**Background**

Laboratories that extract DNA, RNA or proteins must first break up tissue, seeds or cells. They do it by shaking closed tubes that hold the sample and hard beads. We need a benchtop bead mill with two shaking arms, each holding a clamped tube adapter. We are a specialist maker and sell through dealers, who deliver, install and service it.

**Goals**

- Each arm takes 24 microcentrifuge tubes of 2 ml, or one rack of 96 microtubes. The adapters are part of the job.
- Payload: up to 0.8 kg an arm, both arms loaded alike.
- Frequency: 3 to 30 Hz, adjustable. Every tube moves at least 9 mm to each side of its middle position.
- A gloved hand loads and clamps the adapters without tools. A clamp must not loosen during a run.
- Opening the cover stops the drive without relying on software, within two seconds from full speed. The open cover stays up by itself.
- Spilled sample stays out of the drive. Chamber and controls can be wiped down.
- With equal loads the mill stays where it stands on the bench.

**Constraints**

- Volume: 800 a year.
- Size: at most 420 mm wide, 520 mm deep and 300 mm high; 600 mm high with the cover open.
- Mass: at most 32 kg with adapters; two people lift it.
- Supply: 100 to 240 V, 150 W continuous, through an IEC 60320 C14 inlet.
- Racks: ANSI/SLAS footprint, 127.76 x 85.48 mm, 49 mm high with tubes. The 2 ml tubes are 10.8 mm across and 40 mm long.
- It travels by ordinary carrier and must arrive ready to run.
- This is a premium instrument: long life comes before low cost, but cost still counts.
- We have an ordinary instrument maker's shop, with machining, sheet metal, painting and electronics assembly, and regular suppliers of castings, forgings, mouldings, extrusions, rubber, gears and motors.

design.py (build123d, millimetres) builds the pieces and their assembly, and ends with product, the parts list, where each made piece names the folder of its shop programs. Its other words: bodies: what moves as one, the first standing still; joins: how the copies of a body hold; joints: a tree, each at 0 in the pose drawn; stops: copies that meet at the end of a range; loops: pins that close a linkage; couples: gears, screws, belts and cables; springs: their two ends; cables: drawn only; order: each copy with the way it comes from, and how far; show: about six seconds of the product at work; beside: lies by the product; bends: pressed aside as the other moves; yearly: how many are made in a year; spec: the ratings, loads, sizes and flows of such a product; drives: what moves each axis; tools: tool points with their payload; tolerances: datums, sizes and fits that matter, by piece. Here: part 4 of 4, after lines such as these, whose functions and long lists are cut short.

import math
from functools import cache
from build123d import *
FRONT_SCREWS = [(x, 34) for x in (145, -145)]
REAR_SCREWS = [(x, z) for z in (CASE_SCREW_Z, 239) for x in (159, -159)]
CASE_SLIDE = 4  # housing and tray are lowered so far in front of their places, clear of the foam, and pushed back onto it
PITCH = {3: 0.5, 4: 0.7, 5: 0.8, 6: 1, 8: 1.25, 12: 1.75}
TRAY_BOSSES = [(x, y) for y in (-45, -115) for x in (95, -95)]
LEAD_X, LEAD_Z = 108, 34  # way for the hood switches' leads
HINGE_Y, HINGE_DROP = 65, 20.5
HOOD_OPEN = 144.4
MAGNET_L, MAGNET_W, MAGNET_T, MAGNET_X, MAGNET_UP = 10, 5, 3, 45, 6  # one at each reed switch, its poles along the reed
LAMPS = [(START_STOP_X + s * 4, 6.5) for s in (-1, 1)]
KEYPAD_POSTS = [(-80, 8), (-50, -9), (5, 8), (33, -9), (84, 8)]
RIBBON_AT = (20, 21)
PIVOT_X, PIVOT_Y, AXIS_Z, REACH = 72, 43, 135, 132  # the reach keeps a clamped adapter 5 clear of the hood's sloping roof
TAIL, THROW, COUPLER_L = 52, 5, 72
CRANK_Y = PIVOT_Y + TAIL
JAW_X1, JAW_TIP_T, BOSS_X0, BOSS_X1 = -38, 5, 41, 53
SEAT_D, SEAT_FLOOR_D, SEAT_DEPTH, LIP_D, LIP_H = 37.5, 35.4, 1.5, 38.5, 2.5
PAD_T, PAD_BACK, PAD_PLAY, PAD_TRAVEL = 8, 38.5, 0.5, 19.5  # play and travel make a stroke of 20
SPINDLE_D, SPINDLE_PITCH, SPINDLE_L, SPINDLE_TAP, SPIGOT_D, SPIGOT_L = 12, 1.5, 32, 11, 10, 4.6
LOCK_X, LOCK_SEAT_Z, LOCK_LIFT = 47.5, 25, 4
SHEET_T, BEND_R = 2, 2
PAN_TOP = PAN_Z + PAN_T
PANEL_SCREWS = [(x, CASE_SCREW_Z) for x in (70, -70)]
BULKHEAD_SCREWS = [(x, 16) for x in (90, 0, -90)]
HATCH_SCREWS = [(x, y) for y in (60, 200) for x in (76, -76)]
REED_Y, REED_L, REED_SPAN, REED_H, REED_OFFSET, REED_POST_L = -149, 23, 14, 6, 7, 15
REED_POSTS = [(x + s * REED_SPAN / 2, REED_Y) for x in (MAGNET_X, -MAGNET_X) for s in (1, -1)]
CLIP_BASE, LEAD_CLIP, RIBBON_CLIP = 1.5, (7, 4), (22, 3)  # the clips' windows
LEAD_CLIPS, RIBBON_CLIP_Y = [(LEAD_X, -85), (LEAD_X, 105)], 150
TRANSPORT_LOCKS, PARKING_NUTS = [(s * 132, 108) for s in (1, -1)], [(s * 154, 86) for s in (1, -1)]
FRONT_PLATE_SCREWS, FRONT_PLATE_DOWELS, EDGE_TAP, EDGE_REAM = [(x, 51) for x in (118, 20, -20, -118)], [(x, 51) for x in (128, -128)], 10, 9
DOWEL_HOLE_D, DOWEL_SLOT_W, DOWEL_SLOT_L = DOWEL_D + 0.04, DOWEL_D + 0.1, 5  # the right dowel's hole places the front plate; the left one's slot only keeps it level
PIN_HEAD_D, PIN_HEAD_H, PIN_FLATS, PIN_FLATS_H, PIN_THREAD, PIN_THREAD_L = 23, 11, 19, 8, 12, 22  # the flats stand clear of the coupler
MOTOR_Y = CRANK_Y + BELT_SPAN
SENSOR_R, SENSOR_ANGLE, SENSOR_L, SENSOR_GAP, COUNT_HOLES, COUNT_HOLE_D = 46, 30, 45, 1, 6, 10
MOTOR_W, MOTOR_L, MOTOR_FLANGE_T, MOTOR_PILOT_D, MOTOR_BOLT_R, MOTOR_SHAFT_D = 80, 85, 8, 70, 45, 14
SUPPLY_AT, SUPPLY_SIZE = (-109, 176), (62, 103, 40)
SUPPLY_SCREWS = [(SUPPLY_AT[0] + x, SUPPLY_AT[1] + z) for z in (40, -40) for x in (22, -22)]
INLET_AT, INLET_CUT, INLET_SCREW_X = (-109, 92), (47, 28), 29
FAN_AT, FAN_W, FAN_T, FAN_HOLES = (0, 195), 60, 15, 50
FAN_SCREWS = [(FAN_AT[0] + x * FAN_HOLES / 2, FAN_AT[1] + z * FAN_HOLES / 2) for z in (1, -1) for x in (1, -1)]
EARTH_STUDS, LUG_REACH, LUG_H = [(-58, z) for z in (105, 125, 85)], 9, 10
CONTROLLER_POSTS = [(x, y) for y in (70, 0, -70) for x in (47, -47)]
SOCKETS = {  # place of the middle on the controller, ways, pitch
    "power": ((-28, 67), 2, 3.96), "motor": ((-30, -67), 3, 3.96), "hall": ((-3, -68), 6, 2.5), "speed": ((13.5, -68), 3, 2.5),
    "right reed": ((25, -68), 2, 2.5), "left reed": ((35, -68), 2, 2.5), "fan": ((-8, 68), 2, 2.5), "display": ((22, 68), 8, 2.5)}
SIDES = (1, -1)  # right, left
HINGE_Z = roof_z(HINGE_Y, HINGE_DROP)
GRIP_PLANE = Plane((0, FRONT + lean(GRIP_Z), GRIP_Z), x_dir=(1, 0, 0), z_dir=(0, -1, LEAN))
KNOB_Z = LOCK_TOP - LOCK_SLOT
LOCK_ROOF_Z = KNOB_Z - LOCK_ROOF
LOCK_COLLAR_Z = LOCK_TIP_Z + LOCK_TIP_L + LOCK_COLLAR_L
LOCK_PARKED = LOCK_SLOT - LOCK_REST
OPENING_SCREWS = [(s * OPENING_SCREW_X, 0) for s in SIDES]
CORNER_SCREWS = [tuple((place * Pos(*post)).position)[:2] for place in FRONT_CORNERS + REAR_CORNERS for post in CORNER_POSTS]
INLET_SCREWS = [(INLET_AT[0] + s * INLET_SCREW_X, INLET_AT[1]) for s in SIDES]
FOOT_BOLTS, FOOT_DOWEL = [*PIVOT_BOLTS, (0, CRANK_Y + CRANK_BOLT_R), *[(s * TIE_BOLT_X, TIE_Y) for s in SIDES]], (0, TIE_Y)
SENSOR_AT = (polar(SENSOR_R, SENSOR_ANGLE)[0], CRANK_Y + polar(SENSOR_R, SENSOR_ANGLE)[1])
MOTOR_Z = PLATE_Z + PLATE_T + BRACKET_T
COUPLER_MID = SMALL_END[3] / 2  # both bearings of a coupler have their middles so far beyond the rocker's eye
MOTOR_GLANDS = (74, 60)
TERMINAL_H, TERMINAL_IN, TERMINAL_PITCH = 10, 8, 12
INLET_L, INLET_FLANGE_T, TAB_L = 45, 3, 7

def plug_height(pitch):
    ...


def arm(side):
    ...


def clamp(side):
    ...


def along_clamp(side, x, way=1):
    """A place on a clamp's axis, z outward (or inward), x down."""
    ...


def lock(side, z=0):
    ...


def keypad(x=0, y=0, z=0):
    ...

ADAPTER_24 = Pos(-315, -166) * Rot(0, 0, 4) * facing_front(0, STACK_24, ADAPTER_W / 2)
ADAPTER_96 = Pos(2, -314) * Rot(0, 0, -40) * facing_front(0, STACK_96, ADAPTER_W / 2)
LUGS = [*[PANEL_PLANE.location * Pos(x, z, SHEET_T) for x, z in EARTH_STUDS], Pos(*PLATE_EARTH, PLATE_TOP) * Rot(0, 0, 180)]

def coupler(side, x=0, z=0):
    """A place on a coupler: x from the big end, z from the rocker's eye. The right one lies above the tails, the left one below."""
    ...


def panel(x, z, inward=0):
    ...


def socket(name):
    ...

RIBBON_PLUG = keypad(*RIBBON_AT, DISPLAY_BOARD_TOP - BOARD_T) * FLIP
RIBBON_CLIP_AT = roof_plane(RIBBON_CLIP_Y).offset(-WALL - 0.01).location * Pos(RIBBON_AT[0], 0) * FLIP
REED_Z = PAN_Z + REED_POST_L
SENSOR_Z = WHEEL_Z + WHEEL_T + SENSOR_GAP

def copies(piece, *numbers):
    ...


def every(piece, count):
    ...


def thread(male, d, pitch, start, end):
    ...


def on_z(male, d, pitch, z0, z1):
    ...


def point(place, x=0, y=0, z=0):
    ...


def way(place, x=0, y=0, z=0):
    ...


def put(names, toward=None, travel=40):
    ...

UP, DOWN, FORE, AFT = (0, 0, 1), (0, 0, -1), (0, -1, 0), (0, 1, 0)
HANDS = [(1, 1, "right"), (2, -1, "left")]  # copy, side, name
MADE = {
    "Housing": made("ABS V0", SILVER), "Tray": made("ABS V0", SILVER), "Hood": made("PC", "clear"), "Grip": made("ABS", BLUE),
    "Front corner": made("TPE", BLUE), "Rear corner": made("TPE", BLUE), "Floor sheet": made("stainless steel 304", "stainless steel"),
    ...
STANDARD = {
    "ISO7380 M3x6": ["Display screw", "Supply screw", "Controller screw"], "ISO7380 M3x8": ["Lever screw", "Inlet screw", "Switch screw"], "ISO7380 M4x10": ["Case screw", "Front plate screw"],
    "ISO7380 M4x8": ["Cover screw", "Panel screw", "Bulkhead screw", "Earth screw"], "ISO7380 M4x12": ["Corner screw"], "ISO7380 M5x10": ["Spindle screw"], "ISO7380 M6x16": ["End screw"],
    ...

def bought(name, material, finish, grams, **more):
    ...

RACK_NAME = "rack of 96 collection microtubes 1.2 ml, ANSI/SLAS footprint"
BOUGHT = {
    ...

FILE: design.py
    "Grommet": bought("rubber grommet for hole 10, panel 2, bore 7", "rubber EPDM", "black rubber", 0.4),
    "Speed sensor": bought("inductive proximity sensor M8 x 1, 10 to 30 V, NPN, 2 mm", "stainless steel", "stainless steel", 14, threads=on_z(True, 8, 1, 0, SENSOR_L - 5)),
    "Hood switch": bought("reed switch in flange case 23 x 14 x 6, normally open, 20 to 25 AT, releases at 15 AT or more, 0.5 A 10 W", "PA6", "black plastic", 4),
    "Mains inlet": bought("IEC C14 inlet module 250 V 4 A with filter, two-pole switch and two fuses 5 x 20 T 2.5 A", "PA6 V0", "black plastic", 95),
    "Power supply": bought("enclosed power supply 100 to 240 V in, 48 V 4.2 A 200 W out", "aluminium", "aluminium", 300,
                           threads=[thread(False, 3, PITCH[3], (x - SUPPLY_AT[0], z - SUPPLY_AT[1], 0), (x - SUPPLY_AT[0], z - SUPPLY_AT[1], 6)) for x, z in SUPPLY_SCREWS]),
    "Fan": bought("fan 60 x 60 x 15, 12 V 1 W", "PBT-GF30", "black plastic", 30),
    "Power plug": bought("JST VH header and plug, 2 ways, 10 A", "PA6", "white plastic", 2), "Motor plug": bought("JST VH header and plug, 3 ways, 10 A", "PA6", "white plastic", 3),
    "Hall plug": bought("JST XH header and plug, 6 ways", "PA6", "white plastic", 1.2), "Sensor plug": bought("JST XH header and plug, 3 ways", "PA6", "white plastic", 0.7),
    "Small plug": bought("JST XH header and plug, 2 ways", "PA6", "white plastic", 0.5), "Ribbon plug": bought("JST XH header and plug, 8 ways", "PA6", "white plastic", 1.6),
    "Earth lug": bought("ring terminal M4, 90 degrees, 1.5 mm2", "copper", "tin", 1),
    "Small display": bought("LED display, 7 segments, 1 digit, common cathode", "epoxy", "#3b4146 plastic", 2),
    "Large display": bought("LED display, 7 segments, 4 digits, common cathode", "epoxy", "#3b4146 plastic", 4),
    "Key": bought("tactile switch 6 x 6 with cap 12.5 x 9.5", "PA6", "white plastic", 0.8), "Stop key": bought("tactile switch 6 x 6 with red cap 12.5 x 9.5", "PA6", "#e0404c plastic", 0.8),
    "Light pipe": bought("light pipe 3 x 7", "PC", "#d8c25a plastic", 0.06),
    "Microtube rack": bought(RACK_NAME, "PP", "#6cc3da plastic", 60, prop=True),
    "Microtubes": bought(RACK_NAME, "PP", "#e6f1f4 plastic", 65, prop=True),
    "Sealing mat": bought("sealing mat for 96 microtubes", "silicone", "white rubber", 24, prop=True),
    "Open tube": bought("microcentrifuge tube 2 ml", "PP", "clear", 1.2, prop=True), "Shut tube": bought("microcentrifuge tube 2 ml, cap shut", "PP", "clear", 1.2, prop=True),
}

PAIRS = {1: (1, 2), 2: (3, 4)}  # the two copies that belong to the right side and to the left
PANEL_STUDS = every("Controller standoff", len(CONTROLLER_POSTS)) + every("Earth stud", len(EARTH_STUDS)) + every("Fan stud", len(FAN_SCREWS))
PANEL_NUTS, CASE_INSERTS = every("Inlet nut", len(INLET_SCREWS)), every("Case insert", len(REAR_SCREWS))
PAN_NUTS = every("Parking nut", len(PARKING_NUTS)) + every("Pan nut", len(CORNER_SCREWS + HATCH_SCREWS + PANEL_SCREWS))
BULKHEAD_NUTS = every("Bulkhead nut", len(BULKHEAD_SCREWS + FRONT_SCREWS))
BODIES = {
    "frame": [],
    "crank": ["Eccentric shaft-1", "Flywheel-1", "Flywheel key-1", "Flywheel washer-1", "Flywheel screw-1", "Inner spacer-1", *every("Main bearing inner", 2), *every("Big end inner", 2), *every("Eccentric circlip", 2)],
    "rotor": ["Motor rotor-1", "Motor pulley-1", "Pulley key-1", "End washer-1", "End screw-1"],
    "hood": ["Hood-1", "Grip-1", *every("Magnet", 2), "Right lever-1", "Left lever-1", *every("Grip washer", 2), *every("Grip screw", 2), *every("Lever cushion", 4), *every("Lever washer", 4),
             *every("Lever sleeve", 4), *every("Lever screw", 4), *every("Lever bush", 2)],
}
JOINS = [
    ["Floor sheet-1", "Tray-1", "glue"], ["Front gasket-1", "Front plate-1", "glue"], ["Keypad plate-1", "Housing-1", "glue"], ["Keypad foil-1", "Keypad plate-1", "glue"], ["Grommet-1", "Bulkhead-1", "snap"],
    *[[c, "Grip-1", "glue"] for c in every("Magnet", 2)], *[[c, "Drive plate-1", "press"] for c in (*every("Front plate dowel", 2), "Foot dowel-1")],
    *[[c, "Tray-1", "glue"] for c in every("Bumper", 2)], *[[c, "Housing-1", "press"] for c in every("Hinge insert", 2) + CASE_INSERTS],
    *[[c, "Keypad plate-1", "press"] for c in every("Keypad standoff", len(KEYPAD_POSTS))], *[[c, "Keypad plate-1", "glue"] for c in every("Light pipe", len(LAMPS))],
    *[[c, sheet, "press"] for sheet, clinched in (("Rear panel-1", PANEL_STUDS + PANEL_NUTS), ("Base pan-1", PAN_NUTS + every("Switch standoff", len(REED_POSTS))), ("Bulkhead-1", BULKHEAD_NUTS)) for c in clinched],
    *[[f"Opening stud-{k}", f"Opening plate-{n}", "press"] for n in (1, 2) for k in PAIRS[n]],
    *[[c, "Base pan-1", "glue"] for c in every("Lead clip", len(LEAD_CLIPS))], ["Ribbon clip-1", "Housing-1", "glue"],
    *[[c, "Display board-1", "solder"] for c in ("Small display-1", *every("Large display", 2), *every("Key", 7), "Stop key-1", "Ribbon plug-2")],
    *[[c, "Controller board-1", "solder"] for c in ("Power plug-1", "Motor plug-1", "Hall plug-1", "Sensor plug-1", *every("Small plug", 3), "Ribbon plug-1")],
    *[[c, "Bearing housing-1", "press"] for c in every("Main bearing outer", 2) + every("Pivot bearing outer", 2)],
    *[[c, "Eccentric shaft-1", "press"] for c in (*every("Main bearing inner", 2), "Flywheel-1")],
    *[[inside, plate, "rests"] for inside, plate in (("Tube holder-1", "Adapter base-1"), ("Tube holder-1", "Adapter lid 24-1"), ("Microtube rack-1", "Adapter base-2"))],
    *[[c, "Bearing housing-1", "snap"] for c in ("Housing circlip-1", *every("Pivot circlip", 2))], *[[f"Sealing mat-{n}", f"Microtubes-{n}", "press"] for n in (1, 2)],
]

JOINTS = [
    {"name": "crank", "type": "hinge", "on": "frame", "moves": "crank", "at": [0, CRANK_Y, AXIS_Z], "axis": UP},
    {"name": "motor", "type": "hinge", "on": "frame", "moves": "rotor", "at": [0, MOTOR_Y, MOTOR_Z], "axis": UP},
    # Open, the hood lies on the roof, 37 degrees past centre. On the way its felt washers hold it with 3 N m, against 1.7 of its weight.
    {"name": "hood", "type": "hinge", "on": "frame", "moves": "hood", "at": [0, HINGE_Y, HINGE_Z], "axis": [-1, 0, 0], "range": [0, HOOD_OPEN], "holds_by": ["Friction washer-1", "Right lever-1"]},
]
STOPS = [{"joint": "hood", "at": 0, "between": ["Hood-1", "Bumper-1"]}, {"joint": "hood", "at": HOOD_OPEN, "between": ["Hood-1", "Housing-1"]}]
COUPLES = [{"follows": "motor", "drive": "crank", "between": ["Motor pulley-1", "Flywheel-1"], "belt": "Belt-1"}]
LOOPS, SPRINGS, LINKAGE_STEPS, CLAMP_STEPS, HOOD_STEPS = [], [], [], [], []
WHEEL_TURN = 360 / SPINDLE_PITCH  # degrees a millimetre

for n, side, hand in HANDS:
    yoke, pad, lever = (f"{hand.title()} {piece}-1" for piece in ("yoke", "pad", "lever"))
    outward, inward, ahead = way(clamp(side), side), way(clamp(side), -side), way(clamp(side), y=-1)
    BODIES |= {
        f"{hand} coupler": [f"{piece}-{n}" for piece in ("Coupler", "Big end outer", "Big end circlip", "Small end outer", "Small end circlip")],
        f"{hand} arm": [yoke, *copies("Yoke dowel", *PAIRS[n]), *[f"{piece}-{n}" for piece in (
            "Rocker", "Pivot shaft", "Pivot bearing inner", "Pivot washer", "Pivot screw", "Locknut", "Coupler pin", "Small end inner", "Pin washer", "Pin nut",
            "Arm shield", "Shield gasket", "Yoke washer", "Yoke screw", "Lock bush", "Lock spring")]],
        f"{hand} handwheel": [f"{piece}-{n}" for piece in ("Nut sleeve", "Thrust washer", "Sleeve washer", "Sleeve circlip", "Handwheel")],
        f"{hand} pad": [pad, *[f"{piece}-{n}" for piece in ("Spindle", "Stop washer", "Spindle screw")]],
        f"{hand} lock": [f"Lock pin-{n}", f"Lock knob-{n}"],
    }
    JOINS += [[f"{a}-{n}", f"{b}-{n}", how] for a, b, how in (
        ("Big end outer", "Coupler", "press"), ("Small end outer", "Coupler", "press"), ("Big end circlip", "Coupler", "snap"), ("Small end circlip", "Coupler", "snap"),
        ("Pivot bearing inner", "Pivot shaft", "press"), ("Rocker", "Pivot shaft", "press"),
        ("Sleeve circlip", "Nut sleeve", "snap"), ("Handwheel", "Nut sleeve", "snap"), ("Snubber sleeve", "Snubber post", "glue"))]
    JOINS += [[f"Big end inner-{n}", "Eccentric shaft-1", "press"], [f"Eccentric circlip-{n}", "Eccentric shaft-1", "snap"], [f"Lever bush-{n}", lever, "press"],
              [f"Spindle-{n}", pad, "press"], *[[f"Yoke dowel-{k}", f"Rocker-{n}", "press"] for k in PAIRS[n]]]
    JOINTS += [
        {"name": f"{hand} big end", "type": "hinge", "on": "crank", "moves": f"{hand} coupler", "at": point(coupler(side)), "axis": UP},
        {"name": f"{hand} arm", "type": "hinge", "on": "frame", "moves": f"{hand} arm", "at": point(arm(side)), "axis": UP},
        {"name": f"{hand} lock", "type": "turn-slide", "on": f"{hand} arm", "moves": f"{hand} lock", "at": point(lock(side, KNOB_Z)), "axis": UP,
         "range": {"slide": [0, LOCK_LIFT], "turn": [0, 360]}, "after": {f"{hand} lock.slide": LOCK_LIFT}},
        {"name": f"{hand} handwheel", "type": "hinge", "on": f"{hand} arm", "moves": f"{hand} handwheel", "at": point(along_clamp(side, LOCK_X)), "axis": inward,
         "range": [-PAD_PLAY * WHEEL_TURN, PAD_TRAVEL * WHEEL_TURN], "after": {f"{hand} lock.slide": LOCK_LIFT}, "holds_by": [f"Lock pin-{n}", f"Nut sleeve-{n}"]},
        {"name": f"{hand} pad", "type": "slide", "on": f"{hand} arm", "moves": f"{hand} pad", "at": point(along_clamp(side, PAD_BACK)), "axis": inward, "range": [-PAD_PLAY, PAD_TRAVEL]},
    ]
    LOOPS += [{"between": [f"{hand} coupler", f"{hand} arm"], "at": point(coupler(side, COUPLER_L)), "axis": UP}]
    COUPLES += [{"follows": f"{hand} pad", "drive": f"{hand} handwheel", "ratio": 1 / WHEEL_TURN, "between": [f"Spindle-{n}", f"Nut sleeve-{n}"], "left": True}]  # a left-hand thread, so that clockwise shuts the clamp
    STOPS += [{"joint": f"{hand} lock.slide", "at": 0, "between": [f"Lock knob-{n}", f"Lock bush-{n}"]}, {"joint": f"{hand} lock.slide", "at": LOCK_LIFT, "between": [f"Lock pin-{n}", f"Lock bush-{n}"]},
              {"joint": f"{hand} pad", "at": -PAD_PLAY, "between": [pad, f"Nut sleeve-{n}"]}, {"joint": f"{hand} pad", "at": PAD_TRAVEL, "between": [f"Stop washer-{n}", f"Nut sleeve-{n}"]}]
    SPRINGS += [{"copy": f"Lock spring-{n}", "from": [f"{hand} lock", point(lock(side, LOCK_COLLAR_Z))], "to": [f"{hand} arm", point(lock(side, LOCK_ROOF_Z))]}]
    open_side = (0, 0, side)
    LINKAGE_STEPS += [{"group": f"{hand} coupler", "steps": [
        put(f"Coupler-{n}"), put([f"Big end inner-{n}", f"Big end outer-{n}"], open_side), put([f"Small end inner-{n}", f"Small end outer-{n}"], open_side),
        put([f"Big end circlip-{n}", f"Small end circlip-{n}"], open_side), put(f"Coupler pin-{n}", open_side, 60)]}]
    CLAMP_STEPS += [
        {"group": f"{hand} pad", "steps": [put(pad), put(f"Spindle-{n}", outward)]},
        {"group": f"{hand} lock", "steps": [put(f"Lock bush-{n}"), put(f"Lock spring-{n}", DOWN), put(f"Lock pin-{n}", DOWN), put(f"Lock knob-{n}", UP)]},
        {"group": f"{hand} clamp", "steps": [
            put(yoke), *[{"put": [c], "path": [[32 * v for v in inward], [0, 0, 60]]} for c in (f"Thrust washer-{n}", f"Nut sleeve-{n}", f"@{hand} pad")],
            *[put(f"{piece}-{n}", outward) for piece in ("Sleeve washer", "Sleeve circlip", "Stop washer", "Spindle screw", "Handwheel")], put(f"@{hand} lock", UP)]},
        put(copies("Yoke dowel", *PAIRS[n]), ahead, 140), put(f"Arm shield-{n}", ahead, 180), put(f"Shield gasket-{n}", ahead, 140),
        put(f"@{hand} clamp", ahead, 140), put(f"Yoke washer-{n}", ahead, 130), put(f"Yoke screw-{n}", ahead, 130)]
    HOOD_STEPS += [
        {"group": f"{hand} lever", "steps": [put(lever), put(f"Lever bush-{n}", (side, 0, 0)), *[put(copies(piece, *PAIRS[n]), (-side, 0, 0)) for piece in ("Lever cushion", "Lever sleeve")]]}]

BARREL_STEPS = [
    {"group": "bearing unit", "steps": [
        put("Bearing housing-1"), put(["Main bearing inner-1", "Main bearing outer-1"], UP, 70), put("Outer spacer-1", UP, 70), put("Inner spacer-1", UP, 70),
        put(["Main bearing inner-2", "Main bearing outer-2"], UP), put("Housing circlip-1", UP),
        *[put([f"Pivot bearing inner-{n}", f"Pivot bearing outer-{n}"], UP, 70) for n, _, _ in HANDS], put(every("Pivot circlip", 2), UP), put(every("Pivot shaft", 2), UP, 70),
        put(every("Pivot washer", 2), DOWN), put(every("Pivot screw", 2), DOWN, 50)]},
    *[{"group": f"{hand} opening", "steps": [put(f"Opening plate-{n}"), put(copies("Opening stud", *PAIRS[n]), FORE), put(copies("Seal spacer", *PAIRS[n]), AFT), put(f"Splash seal-{n}", AFT)]}
      for n, _, hand in HANDS]]
OFF_KEYPAD, UNDER_KEYPAD, OFF_GRIP, BEHIND_GRIP = way(keypad(), z=1), way(keypad(), z=-1), way(GRIP_PLANE.location, z=1), way(GRIP_PLANE.location, z=-1)
OFF_PANEL, BEHIND_PANEL = way(panel(0, 0), z=1), way(panel(0, 0), z=-1)
OFF_24, OFF_96 = way(ADAPTER_24, z=1), way(ADAPTER_96, z=1)

# Every screw and nut of drive, clamps and hinges goes in with medium threadlocker; the screws of yokes, flywheel and bearing housing are tightened to 25 N m.
# Spindles, nut sleeves, the pads' tabs, the lock pins and the seals' lips get PTFE grease. Threadlocker and grease are not listed as pieces
ORDER = [
    *BARREL_STEPS, *LINKAGE_STEPS,
    {"group": "crank", "steps": [put("Eccentric shaft-1"), put("@right coupler", UP, 70), put("Eccentric circlip-1", UP), put("@left coupler", DOWN, 140), put("Eccentric circlip-2", DOWN, 100)]},
    {"group": "motor", "steps": [put("Motor bracket-1"), put(["Motor stator-1", "Motor rotor-1"], UP, 50), put(every("Motor washer", 4), UP, 100), put(every("Motor screw", 4), UP, 100),
                                 put("Pulley key-1", DOWN), put("Motor pulley-1", DOWN), put("End washer-1", DOWN), put("End screw-1", DOWN)]},
    {"group": "drive", "steps": [
        put("Drive plate-1"), put(every("Front plate dowel", 2), FORE), put("Foot dowel-1", UP), put(every("Transport post", 2), DOWN),
        put("@bearing unit", UP), put(every("Flange screw", len(FOOT_BOLTS)), UP, 70), put("Speed sensor-1", UP, 70), put("Sensor nut-1", UP, 60),
        put("Rocker-1", UP, 50), put("@crank", UP, 130), put("Rocker-2", UP, 50), put(every("Locknut", 2), UP),
        *[{"put": [c], "path": [[0, 0, -PIN_THREAD_L - 0.5], [100, 0, 0]]} for c in ("Pin washer-1", "Pin nut-1")], put("Pin washer-2", UP), put("Pin nut-2", UP),
        put("Flywheel key-1", DOWN), put("Flywheel-1", DOWN), put("Flywheel washer-1", DOWN), put("Flywheel screw-1", DOWN),
        put("@motor", UP, 140), put(every("Bracket washer", 4), UP, 100), {"put": ["Belt-1"], "in_place": "wound"}, put(every("Bracket screw", 4), UP, 120),
        put("Earth lug-4", UP, 110), put("Earth screw-1", UP, 110),
        put("Front plate-1", FORE, 70), put(every("Front plate screw", len(FRONT_PLATE_SCREWS)), FORE, 70),
        *[{"put": [f"@{hand} opening"], "path": [[0, -7.5, 0], [-side * 3, 0, 0], way(clamp(side), y=-70)]} for _, side, hand in HANDS],
        {"put": every("Opening nut", 4), "path": [[0, 7, 0], [0, 0, 60]]}, put("Front gasket-1", FORE, 70)]},
    {"group": "controller", "steps": [put("Controller board-1"), put(["Power plug-1", "Motor plug-1", "Hall plug-1", "Sensor plug-1", *every("Small plug", 3), "Ribbon plug-1"], OFF_PANEL)]},
    {"group": "electrics", "steps": [
        put("Rear panel-1"), put(PANEL_STUDS, BEHIND_PANEL), put(PANEL_NUTS, OFF_PANEL), put("Mains inlet-1", BEHIND_PANEL, 60), put(every("Inlet screw", 2), BEHIND_PANEL),
        put(every("Earth lug", 3), OFF_PANEL, 60), put(every("Earth nut", 3), OFF_PANEL, 60), put(["Power supply-1", "Fan-1", "@controller"], OFF_PANEL, 60),
        put(every("Supply screw", 4), BEHIND_PANEL), put(every("Fan nut", len(FAN_SCREWS)) + every("Controller screw", len(CONTROLLER_POSTS)), OFF_PANEL, 60)]},
    {"group": "bulkhead", "steps": [put("Bulkhead-1"), put(BULKHEAD_NUTS[:len(BULKHEAD_SCREWS)], UP), put(BULKHEAD_NUTS[len(BULKHEAD_SCREWS):], AFT), put("Grommet-1", FORE)]},
    {"group": "display", "steps": [put("Display board-1"), put(["Small display-1", *every("Large display", 2), *every("Key", 7), "Stop key-1"], OFF_KEYPAD), put("Ribbon plug-2", UNDER_KEYPAD)]},
    {"group": "keypad", "steps": [put("Keypad plate-1"), put(every("Keypad standoff", len(KEYPAD_POSTS)), OFF_KEYPAD), put(every("Light pipe", len(LAMPS)), OFF_KEYPAD), put("Keypad foil-1", OFF_KEYPAD)]},
    {"group": "cover", "steps": [
        put("Housing-1"), *[{"put": [f"Hinge insert-{n}"], "path": [[-side * 30, 0, 0], [0, 0, -240]]} for n, side, _ in HANDS],
        {"put": CASE_INSERTS, "path": [[20 * v for v in OFF_PANEL], [0, 0, -240]]}, put("@keypad", OFF_KEYPAD),
        put("@display", UNDER_KEYPAD, 250), put(every("Display screw", len(KEYPAD_POSTS)), UNDER_KEYPAD, 250), put("Ribbon clip-1", DOWN, 250)]},
    {"group": "tray", "steps": [put("Tray-1"), put(["Floor sheet-1", *every("Bumper", 2)], UP)]},
    {"group": "grip", "steps": [put("Grip-1"), put(every("Magnet", 2), BEHIND_GRIP)]},
    *HOOD_STEPS,
    {"group": "hood", "steps": [
        put("Hood-1"), put("@grip", OFF_GRIP), put(every("Grip washer", 2), BEHIND_GRIP, 200), put(every("Grip screw", 2), BEHIND_GRIP, 200),
        *[step for n, side, hand in HANDS for step in (put(f"@{hand} lever", (side, 0, 0)), *[{"put": copies(piece, *PAIRS[n]), "path": [[-side * 30, 0, 0], [0, 0, -200]]} for piece in ("Lever washer", "Lever screw")])]]},
    put("Base pan-1"), put(PAN_NUTS[:-len(PANEL_SCREWS)], UP), {"put": PAN_NUTS[-len(PANEL_SCREWS):], "path": [[0, -10, 0], [0, 0, 20]]},
    put(every("Switch standoff", len(REED_POSTS)), DOWN), put(every("Isolator", 4) + every("Snubber post", 2), UP),
    put(every("Isolator screw", 4) + every("Snubber screw", 2), DOWN), put(every("Snubber sleeve", 2), UP), put(every("Lead clip", len(LEAD_CLIPS)), UP),
    put("@bulkhead", UP), put(every("Bulkhead screw", len(BULKHEAD_SCREWS)), DOWN), put(every("Hood switch", 2), UP), put(every("Switch screw", len(REED_POSTS)), UP),
    put("@drive", UP, 60), put(every("Plate washer", 4), UP, 130), put(every("Plate screw", 4), UP, 140), put(every("Transport washer", 2), DOWN), put(every("Transport screw", 2), DOWN),
    put("Belt cover-1", DOWN), put(every("Cover screw", len(HATCH_SCREWS)), DOWN), put("@electrics", UP, 160), put(every("Panel screw", 2), AFT),
    {"put": ["@cover"], "path": [[0, -CASE_SLIDE, 0], [0, 0, 250]]}, put(every("Case screw", len(FRONT_SCREWS)), FORE, 180), put(copies("Panel screw", 3, 4, 5, 6), BEHIND_PANEL),
    {"put": ["@tray"], "path": [[0, -CASE_SLIDE, 0], [0, 0, 30], [0, -180, 0]]}, put(every("Tray screw", len(TRAY_BOSSES)), DOWN),
    put(every("Front corner", 2) + every("Rear corner", 2), DOWN), *[put(every(piece, len(CORNER_SCREWS)), DOWN) for piece in ("Corner sleeve", "Corner washer", "Corner screw")],
    *CLAMP_STEPS,
    *[put(f"Friction washer-{n}", (side, 0, 0)) for n, side, _ in HANDS], put("@hood", UP, 240),
    *[put(f"{piece}-{n}", (side, 0, 0)) for n, side, _ in HANDS for piece in ("Wave washer", "Pivot cap")],
    {"group": "adapter 24", "steps": [put("Adapter base-1"), put("Tube holder-1", OFF_24), put("Adapter lid 24-1", OFF_24)]},
    {"group": "adapter 96", "steps": [put("Adapter base-2"), put(["Microtube rack-1", "Microtubes-1"], OFF_96), put("Sealing mat-1", OFF_96), put("Adapter lid 96-1", OFF_96)]},
    put(["@adapter 24", "@adapter 96", "Adapter lid 24-2", "Adapter lid 96-2", "Tube holder-2", "Microtube rack-2", "Microtubes-2", *every("Open tube", 2), "Shut tube-1"], UP, 100),
    put("Sealing mat-2", UP, 100),
]


def lead(d, finish, *points):
    return {"d": d, "finish": finish, "through": [["frame", list(place), list(heading)] for place, heading in points]}


def wires(d, pitch, finishes, *points):
    """Leads that run side by side."""
    def beside(place, heading, by):
        return [round(v, 3) for v in Vector(*place) + Vector(*heading).cross(Vector(UP)).normalized() * by], heading
    return [lead(d, finish, *[beside(*p, (k - (len(finishes) - 1) / 2) * pitch) for p in points]) for k, finish in enumerate(finishes)]


def into(name, pin=0):
    pitch = SOCKETS[name][2]
    return point(socket(name), pin * pitch, 0, plug_height(pitch)), AFT


def inlet_tab(k):
    return point(panel(*INLET_AT), k * TERMINAL_PITCH, 0, INLET_L + TAB_L)


def terminal(k, end):
    return point(panel(*SUPPLY_AT, SHEET_T), k * TERMINAL_PITCH, end * (SUPPLY_SIZE[1] / 2 - TERMINAL_IN), SUPPLY_SIZE[2] + TERMINAL_H)


def lug(k):
    return point(LUGS[k], -LUG_REACH, 0, LUG_H)


def reed_lead(side, name, *start):
    """From a hood switch, through two clips and the grommet, to its socket; the two leads lie side by side."""
    x, end = LEAD_X + side * 1.6, ((side * MAGNET_X + REED_L / 2, REED_Y - REED_OFFSET, REED_Z + REED_H / 2), RIGHT)
    first, second = ([((x, y + along, PAN_TOP + CLIP_BASE + LEAD_CLIP[1] / 2), AFT) for along in (-8, 8)] for _, y in LEAD_CLIPS)
    return lead(3, "black rubber", end, *start, ((x + 1, -112, 26), AFT), *first, ((x, -12, LEAD_Z), AFT), ((x, 20, LEAD_Z), AFT), *second,
                ((146 - side * 2, 192 - side * 3, 48), UP), ((128 - side * 5, 226, 82), AFT), into(name))


def gland(k):
    return (MOTOR_W / 2 + 5, MOTOR_Y, MOTOR_Z + MOTOR_GLANDS[k]), (1, 0, 0)


def slot_flank(side):
    x, z = FRONT_PLATE_DOWELS[1]
    return [x, z + side * DOWEL_SLOT_W / 2, SHEET_T / 2]


def locks(motion, to):
    return {"move": {f"{hand} lock.{motion}": to for _, _, hand in HANDS}, "seconds": 0.15}


RIGHT, LEFT = (1, 0, 0), (-1, 0, 0)

product = {
    "name": "Benchtop two-arm bead mill",
    "yearly": 800,
    "pieces": {**{name: {"folder": name.lower().replace(" ", "_"), **entry} for name, entry in MADE.items()},
               **{name: {"bought": standard} for standard, names in STANDARD.items() for name in names}, **BOUGHT},
    "bodies": BODIES,
    "joins": JOINS,
    "joints": JOINTS,
    "stops": STOPS,
    "loops": LOOPS,
    "couples": COUPLES,
    "springs": SPRINGS,
    "bends": [[f"Splash seal-{n}", f"Rocker-{n}"] for n, _, _ in HANDS],
    # 0.38 N m at the motor, and 1.5 times that at the driver's current limit, through the belt's 1.5 to 1; 30 Hz at most.
    "drives": [{"joint": "crank", "by": ["Motor stator-1", "Motor rotor-1"], "rated": 0.57, "peak": 0.85, "speed": 10800, "brake": False}],
    "tools": [{"on": f"{hand.title()} yoke-1", "at": point(clamp(side)), "payload_kg": 0.8} for _, side, hand in HANDS],  # an adapter with 24 filled tubes
    # Rails: mains 100 to 240 V, 1.5 A, from the inlet's filter, fuses and switch to the supply; earth to its own stud, and on to supply and drive plate.
    #   48 V, 4.2 A from the supply to the controller (power plug: red, plus, on pin 1; black on pin 2); 12 V, 0.5 A and 5 V, 0.25 A from the controller's step-down converters.
    # Motor: 48 V, 3 A, limited to 4.5 A, from the controller's six-MOSFET bridge (motor plug), which always has its 470 uF.
    # Brake: a relay that is let go takes the motor off the bridge and puts it on three resistors of 1.5 ohm; 7 A at most, and it stands in about a second.
    #   The bridge is shut off before the contacts move, so they break no current.
    # Hall sensors and thermistor: 5 V, to the processor (Hall plug). Speed sensor: 12 V, to the processor (sensor plug). Fan: 12 V, 0.1 A (small plug).
    # Hood switches (small plugs): two channels, each of which stops the drive past the processor, when the hood's rim has risen by 6 mm.
    #   The right one, 5 V, clears a latch that shuts the gate drivers off and lets the relay go. The left one carries the 12 V of gate drivers and relay.
    #   The processor reads both and the latch, and does not start if they disagree.
    # Displays, keys and lamps: 5 V (ribbon). The stop key clears the same latch, which only a new start sets.
    "cables": [
        lead(2.4, "brown plastic", (inlet_tab(-1), FORE), (terminal(-1, -1), AFT)),
        lead(2.4, "blue plastic", (inlet_tab(0), FORE), (terminal(0, -1), AFT)),
        lead(2.6, "#9bc53d plastic", (inlet_tab(1), FORE), ((-82, 211, 99), RIGHT), (lug(0), AFT)),
        lead(2.6, "#9bc53d plastic", (terminal(1, -1), FORE), ((-82, 211, 129), RIGHT), (lug(1), AFT)),
        lead(2.6, "#9bc53d plastic", (lug(2), FORE), ((-68, 208, 86), FORE), ((-82, 182, 93), LEFT), (lug(3), DOWN)),
        lead(2.6, "black plastic", (terminal(0, 1), FORE), ((-75, 198, 219), RIGHT), ((31, 208, 217), RIGHT), into("power", 0.5)),
        lead(2.6, "red plastic", (terminal(1, 1), FORE), ((-72, 202, 219), RIGHT), ((31, 212, 217), RIGHT), into("power", -0.5)),
        lead(5.5, "black rubber", gland(0), ((100, 195, 135), (0.3, -1, -0.3)), ((84, 160, 104), (-1, 0, -0.7)), ((66, 205, 85), AFT), into("motor")),
        lead(4.5, "grey plastic", gland(1), ((83, 213, 123), RIGHT), ((108, 202, 103), (0, 0, -1)), ((95, 229, 83), AFT), into("hall")),
        lead(3, "black rubber", ((*SENSOR_AT, SENSOR_Z + SENSOR_L), UP), ((62, 135, 108), (1, 0.6, 0)), ((114, 190, 78), AFT), into("speed")),
        reed_lead(1, "right reed", ((88, -143, 29), (1, 0.7, 0))),
        reed_lead(-1, "left reed", ((-12, -142, 30), (1, 0.5, -0.2)), ((82, -135, 26), RIGHT)),
        *wires(1.3, 2.5, ("red plastic", "black plastic"), (point(panel(*FAN_AT), FAN_W / 2, 15, 12), RIGHT), ((56, 245, 232), (1, -0.5, 0.2)), ((78, 237, 226), RIGHT), into("fan")),
        *wires(1.6, 2.5, ["red plastic"] + ["grey plastic"] * 7, (point(RIBBON_PLUG, z=plug_height(2.5)), UNDER_KEYPAD), ((RIBBON_AT[0], 75, 205), AFT),
               *[(point(RIBBON_CLIP_AT, 0, y, CLIP_BASE + RIBBON_CLIP[1] / 2), way(RIBBON_CLIP_AT, y=-1)) for y in (12, -12)],
               ((-20, 190, 238), LEFT), ((-55, 215, 238), AFT), ((-20, 240, 244), RIGHT), ((76, 197, 238), RIGHT), ((118, 229, 220), AFT), into("display")),  # with a loop, so that the housing lifts off
    ],
    # The front plate is located by its back, the right dowel's hole and the slot's flanks; its other holes are for clearance.
    "tolerances": {"Front plate": {
        "datums": [[0, AXIS_Z, 0], [*FRONT_PLATE_DOWELS[0], SHEET_T / 2], slot_flank(1)],
        "features": [{"at": slot_flank(-1), "place": 0.06},
                     *[{"at": [x, z, SHEET_T / 2], "size": "H13"} for x, z in FRONT_PLATE_SCREWS],
                     *[{"at": [s * PIVOT_X + x, AXIS_Z + z, SHEET_T / 2], "size": "H13"} for s in SIDES for x, z in OPENING_SCREWS]]}},
    "order": ORDER,
    "show": [
        {"move": {"hood": HOOD_OPEN}, "seconds": 1}, locks("slide", LOCK_LIFT), locks("turn", 90), locks("slide", LOCK_PARKED),
        {"move": {"right handwheel": 2520, "left handwheel": 2520}, "seconds": 1}, locks("slide", LOCK_LIFT), locks("turn", 0), locks("slide", 0),
        {"move": {"hood": 0}, "seconds": 1}, {"move": {"crank": -2880}, "seconds": 2.5, "steady": True},
    ],
    "beside": [*every("Adapter base", 2), *every("Adapter lid 24", 2), *every("Adapter lid 96", 2), *every("Tube holder", 2), *every("Microtube rack", 2), *every("Microtubes", 2), *every("Sealing mat", 2), *every("Open tube", 2), "Shut tube-1"],
    "spec": {
        "grams": 28200,
        "volts": 230, "watts": 150,
        "work": [{"drive": f"{hand} handwheel", "by": "hand", "out": f"{hand} pad", "travel": PAD_PLAY + PAD_TRAVEL, "newtons": 800} for _, _, hand in HANDS],
        # A hand on each wheel; at 30 Hz the inertia of arm, clamp and payload, and the coupler's pull. The two sides' forces act together, and meet in the bearing housing's walls.
        "loads": [load for n, side, hand in HANDS for load in (
            {"joint": f"{hand} handwheel", "newton_metres": 5},
            {"on": f"{hand.title()} yoke-1", "newtons": 730, "way": way(clamp(side), -side), "at": point(along_clamp(side, JAW_X1 - SEAT_DEPTH))},
            {"on": f"Coupler pin-{n}", "newtons": 2140, "way": way(coupler(side), -1), "at": point(coupler(side, COUPLER_L, COUPLER_MID))})],
    },
}
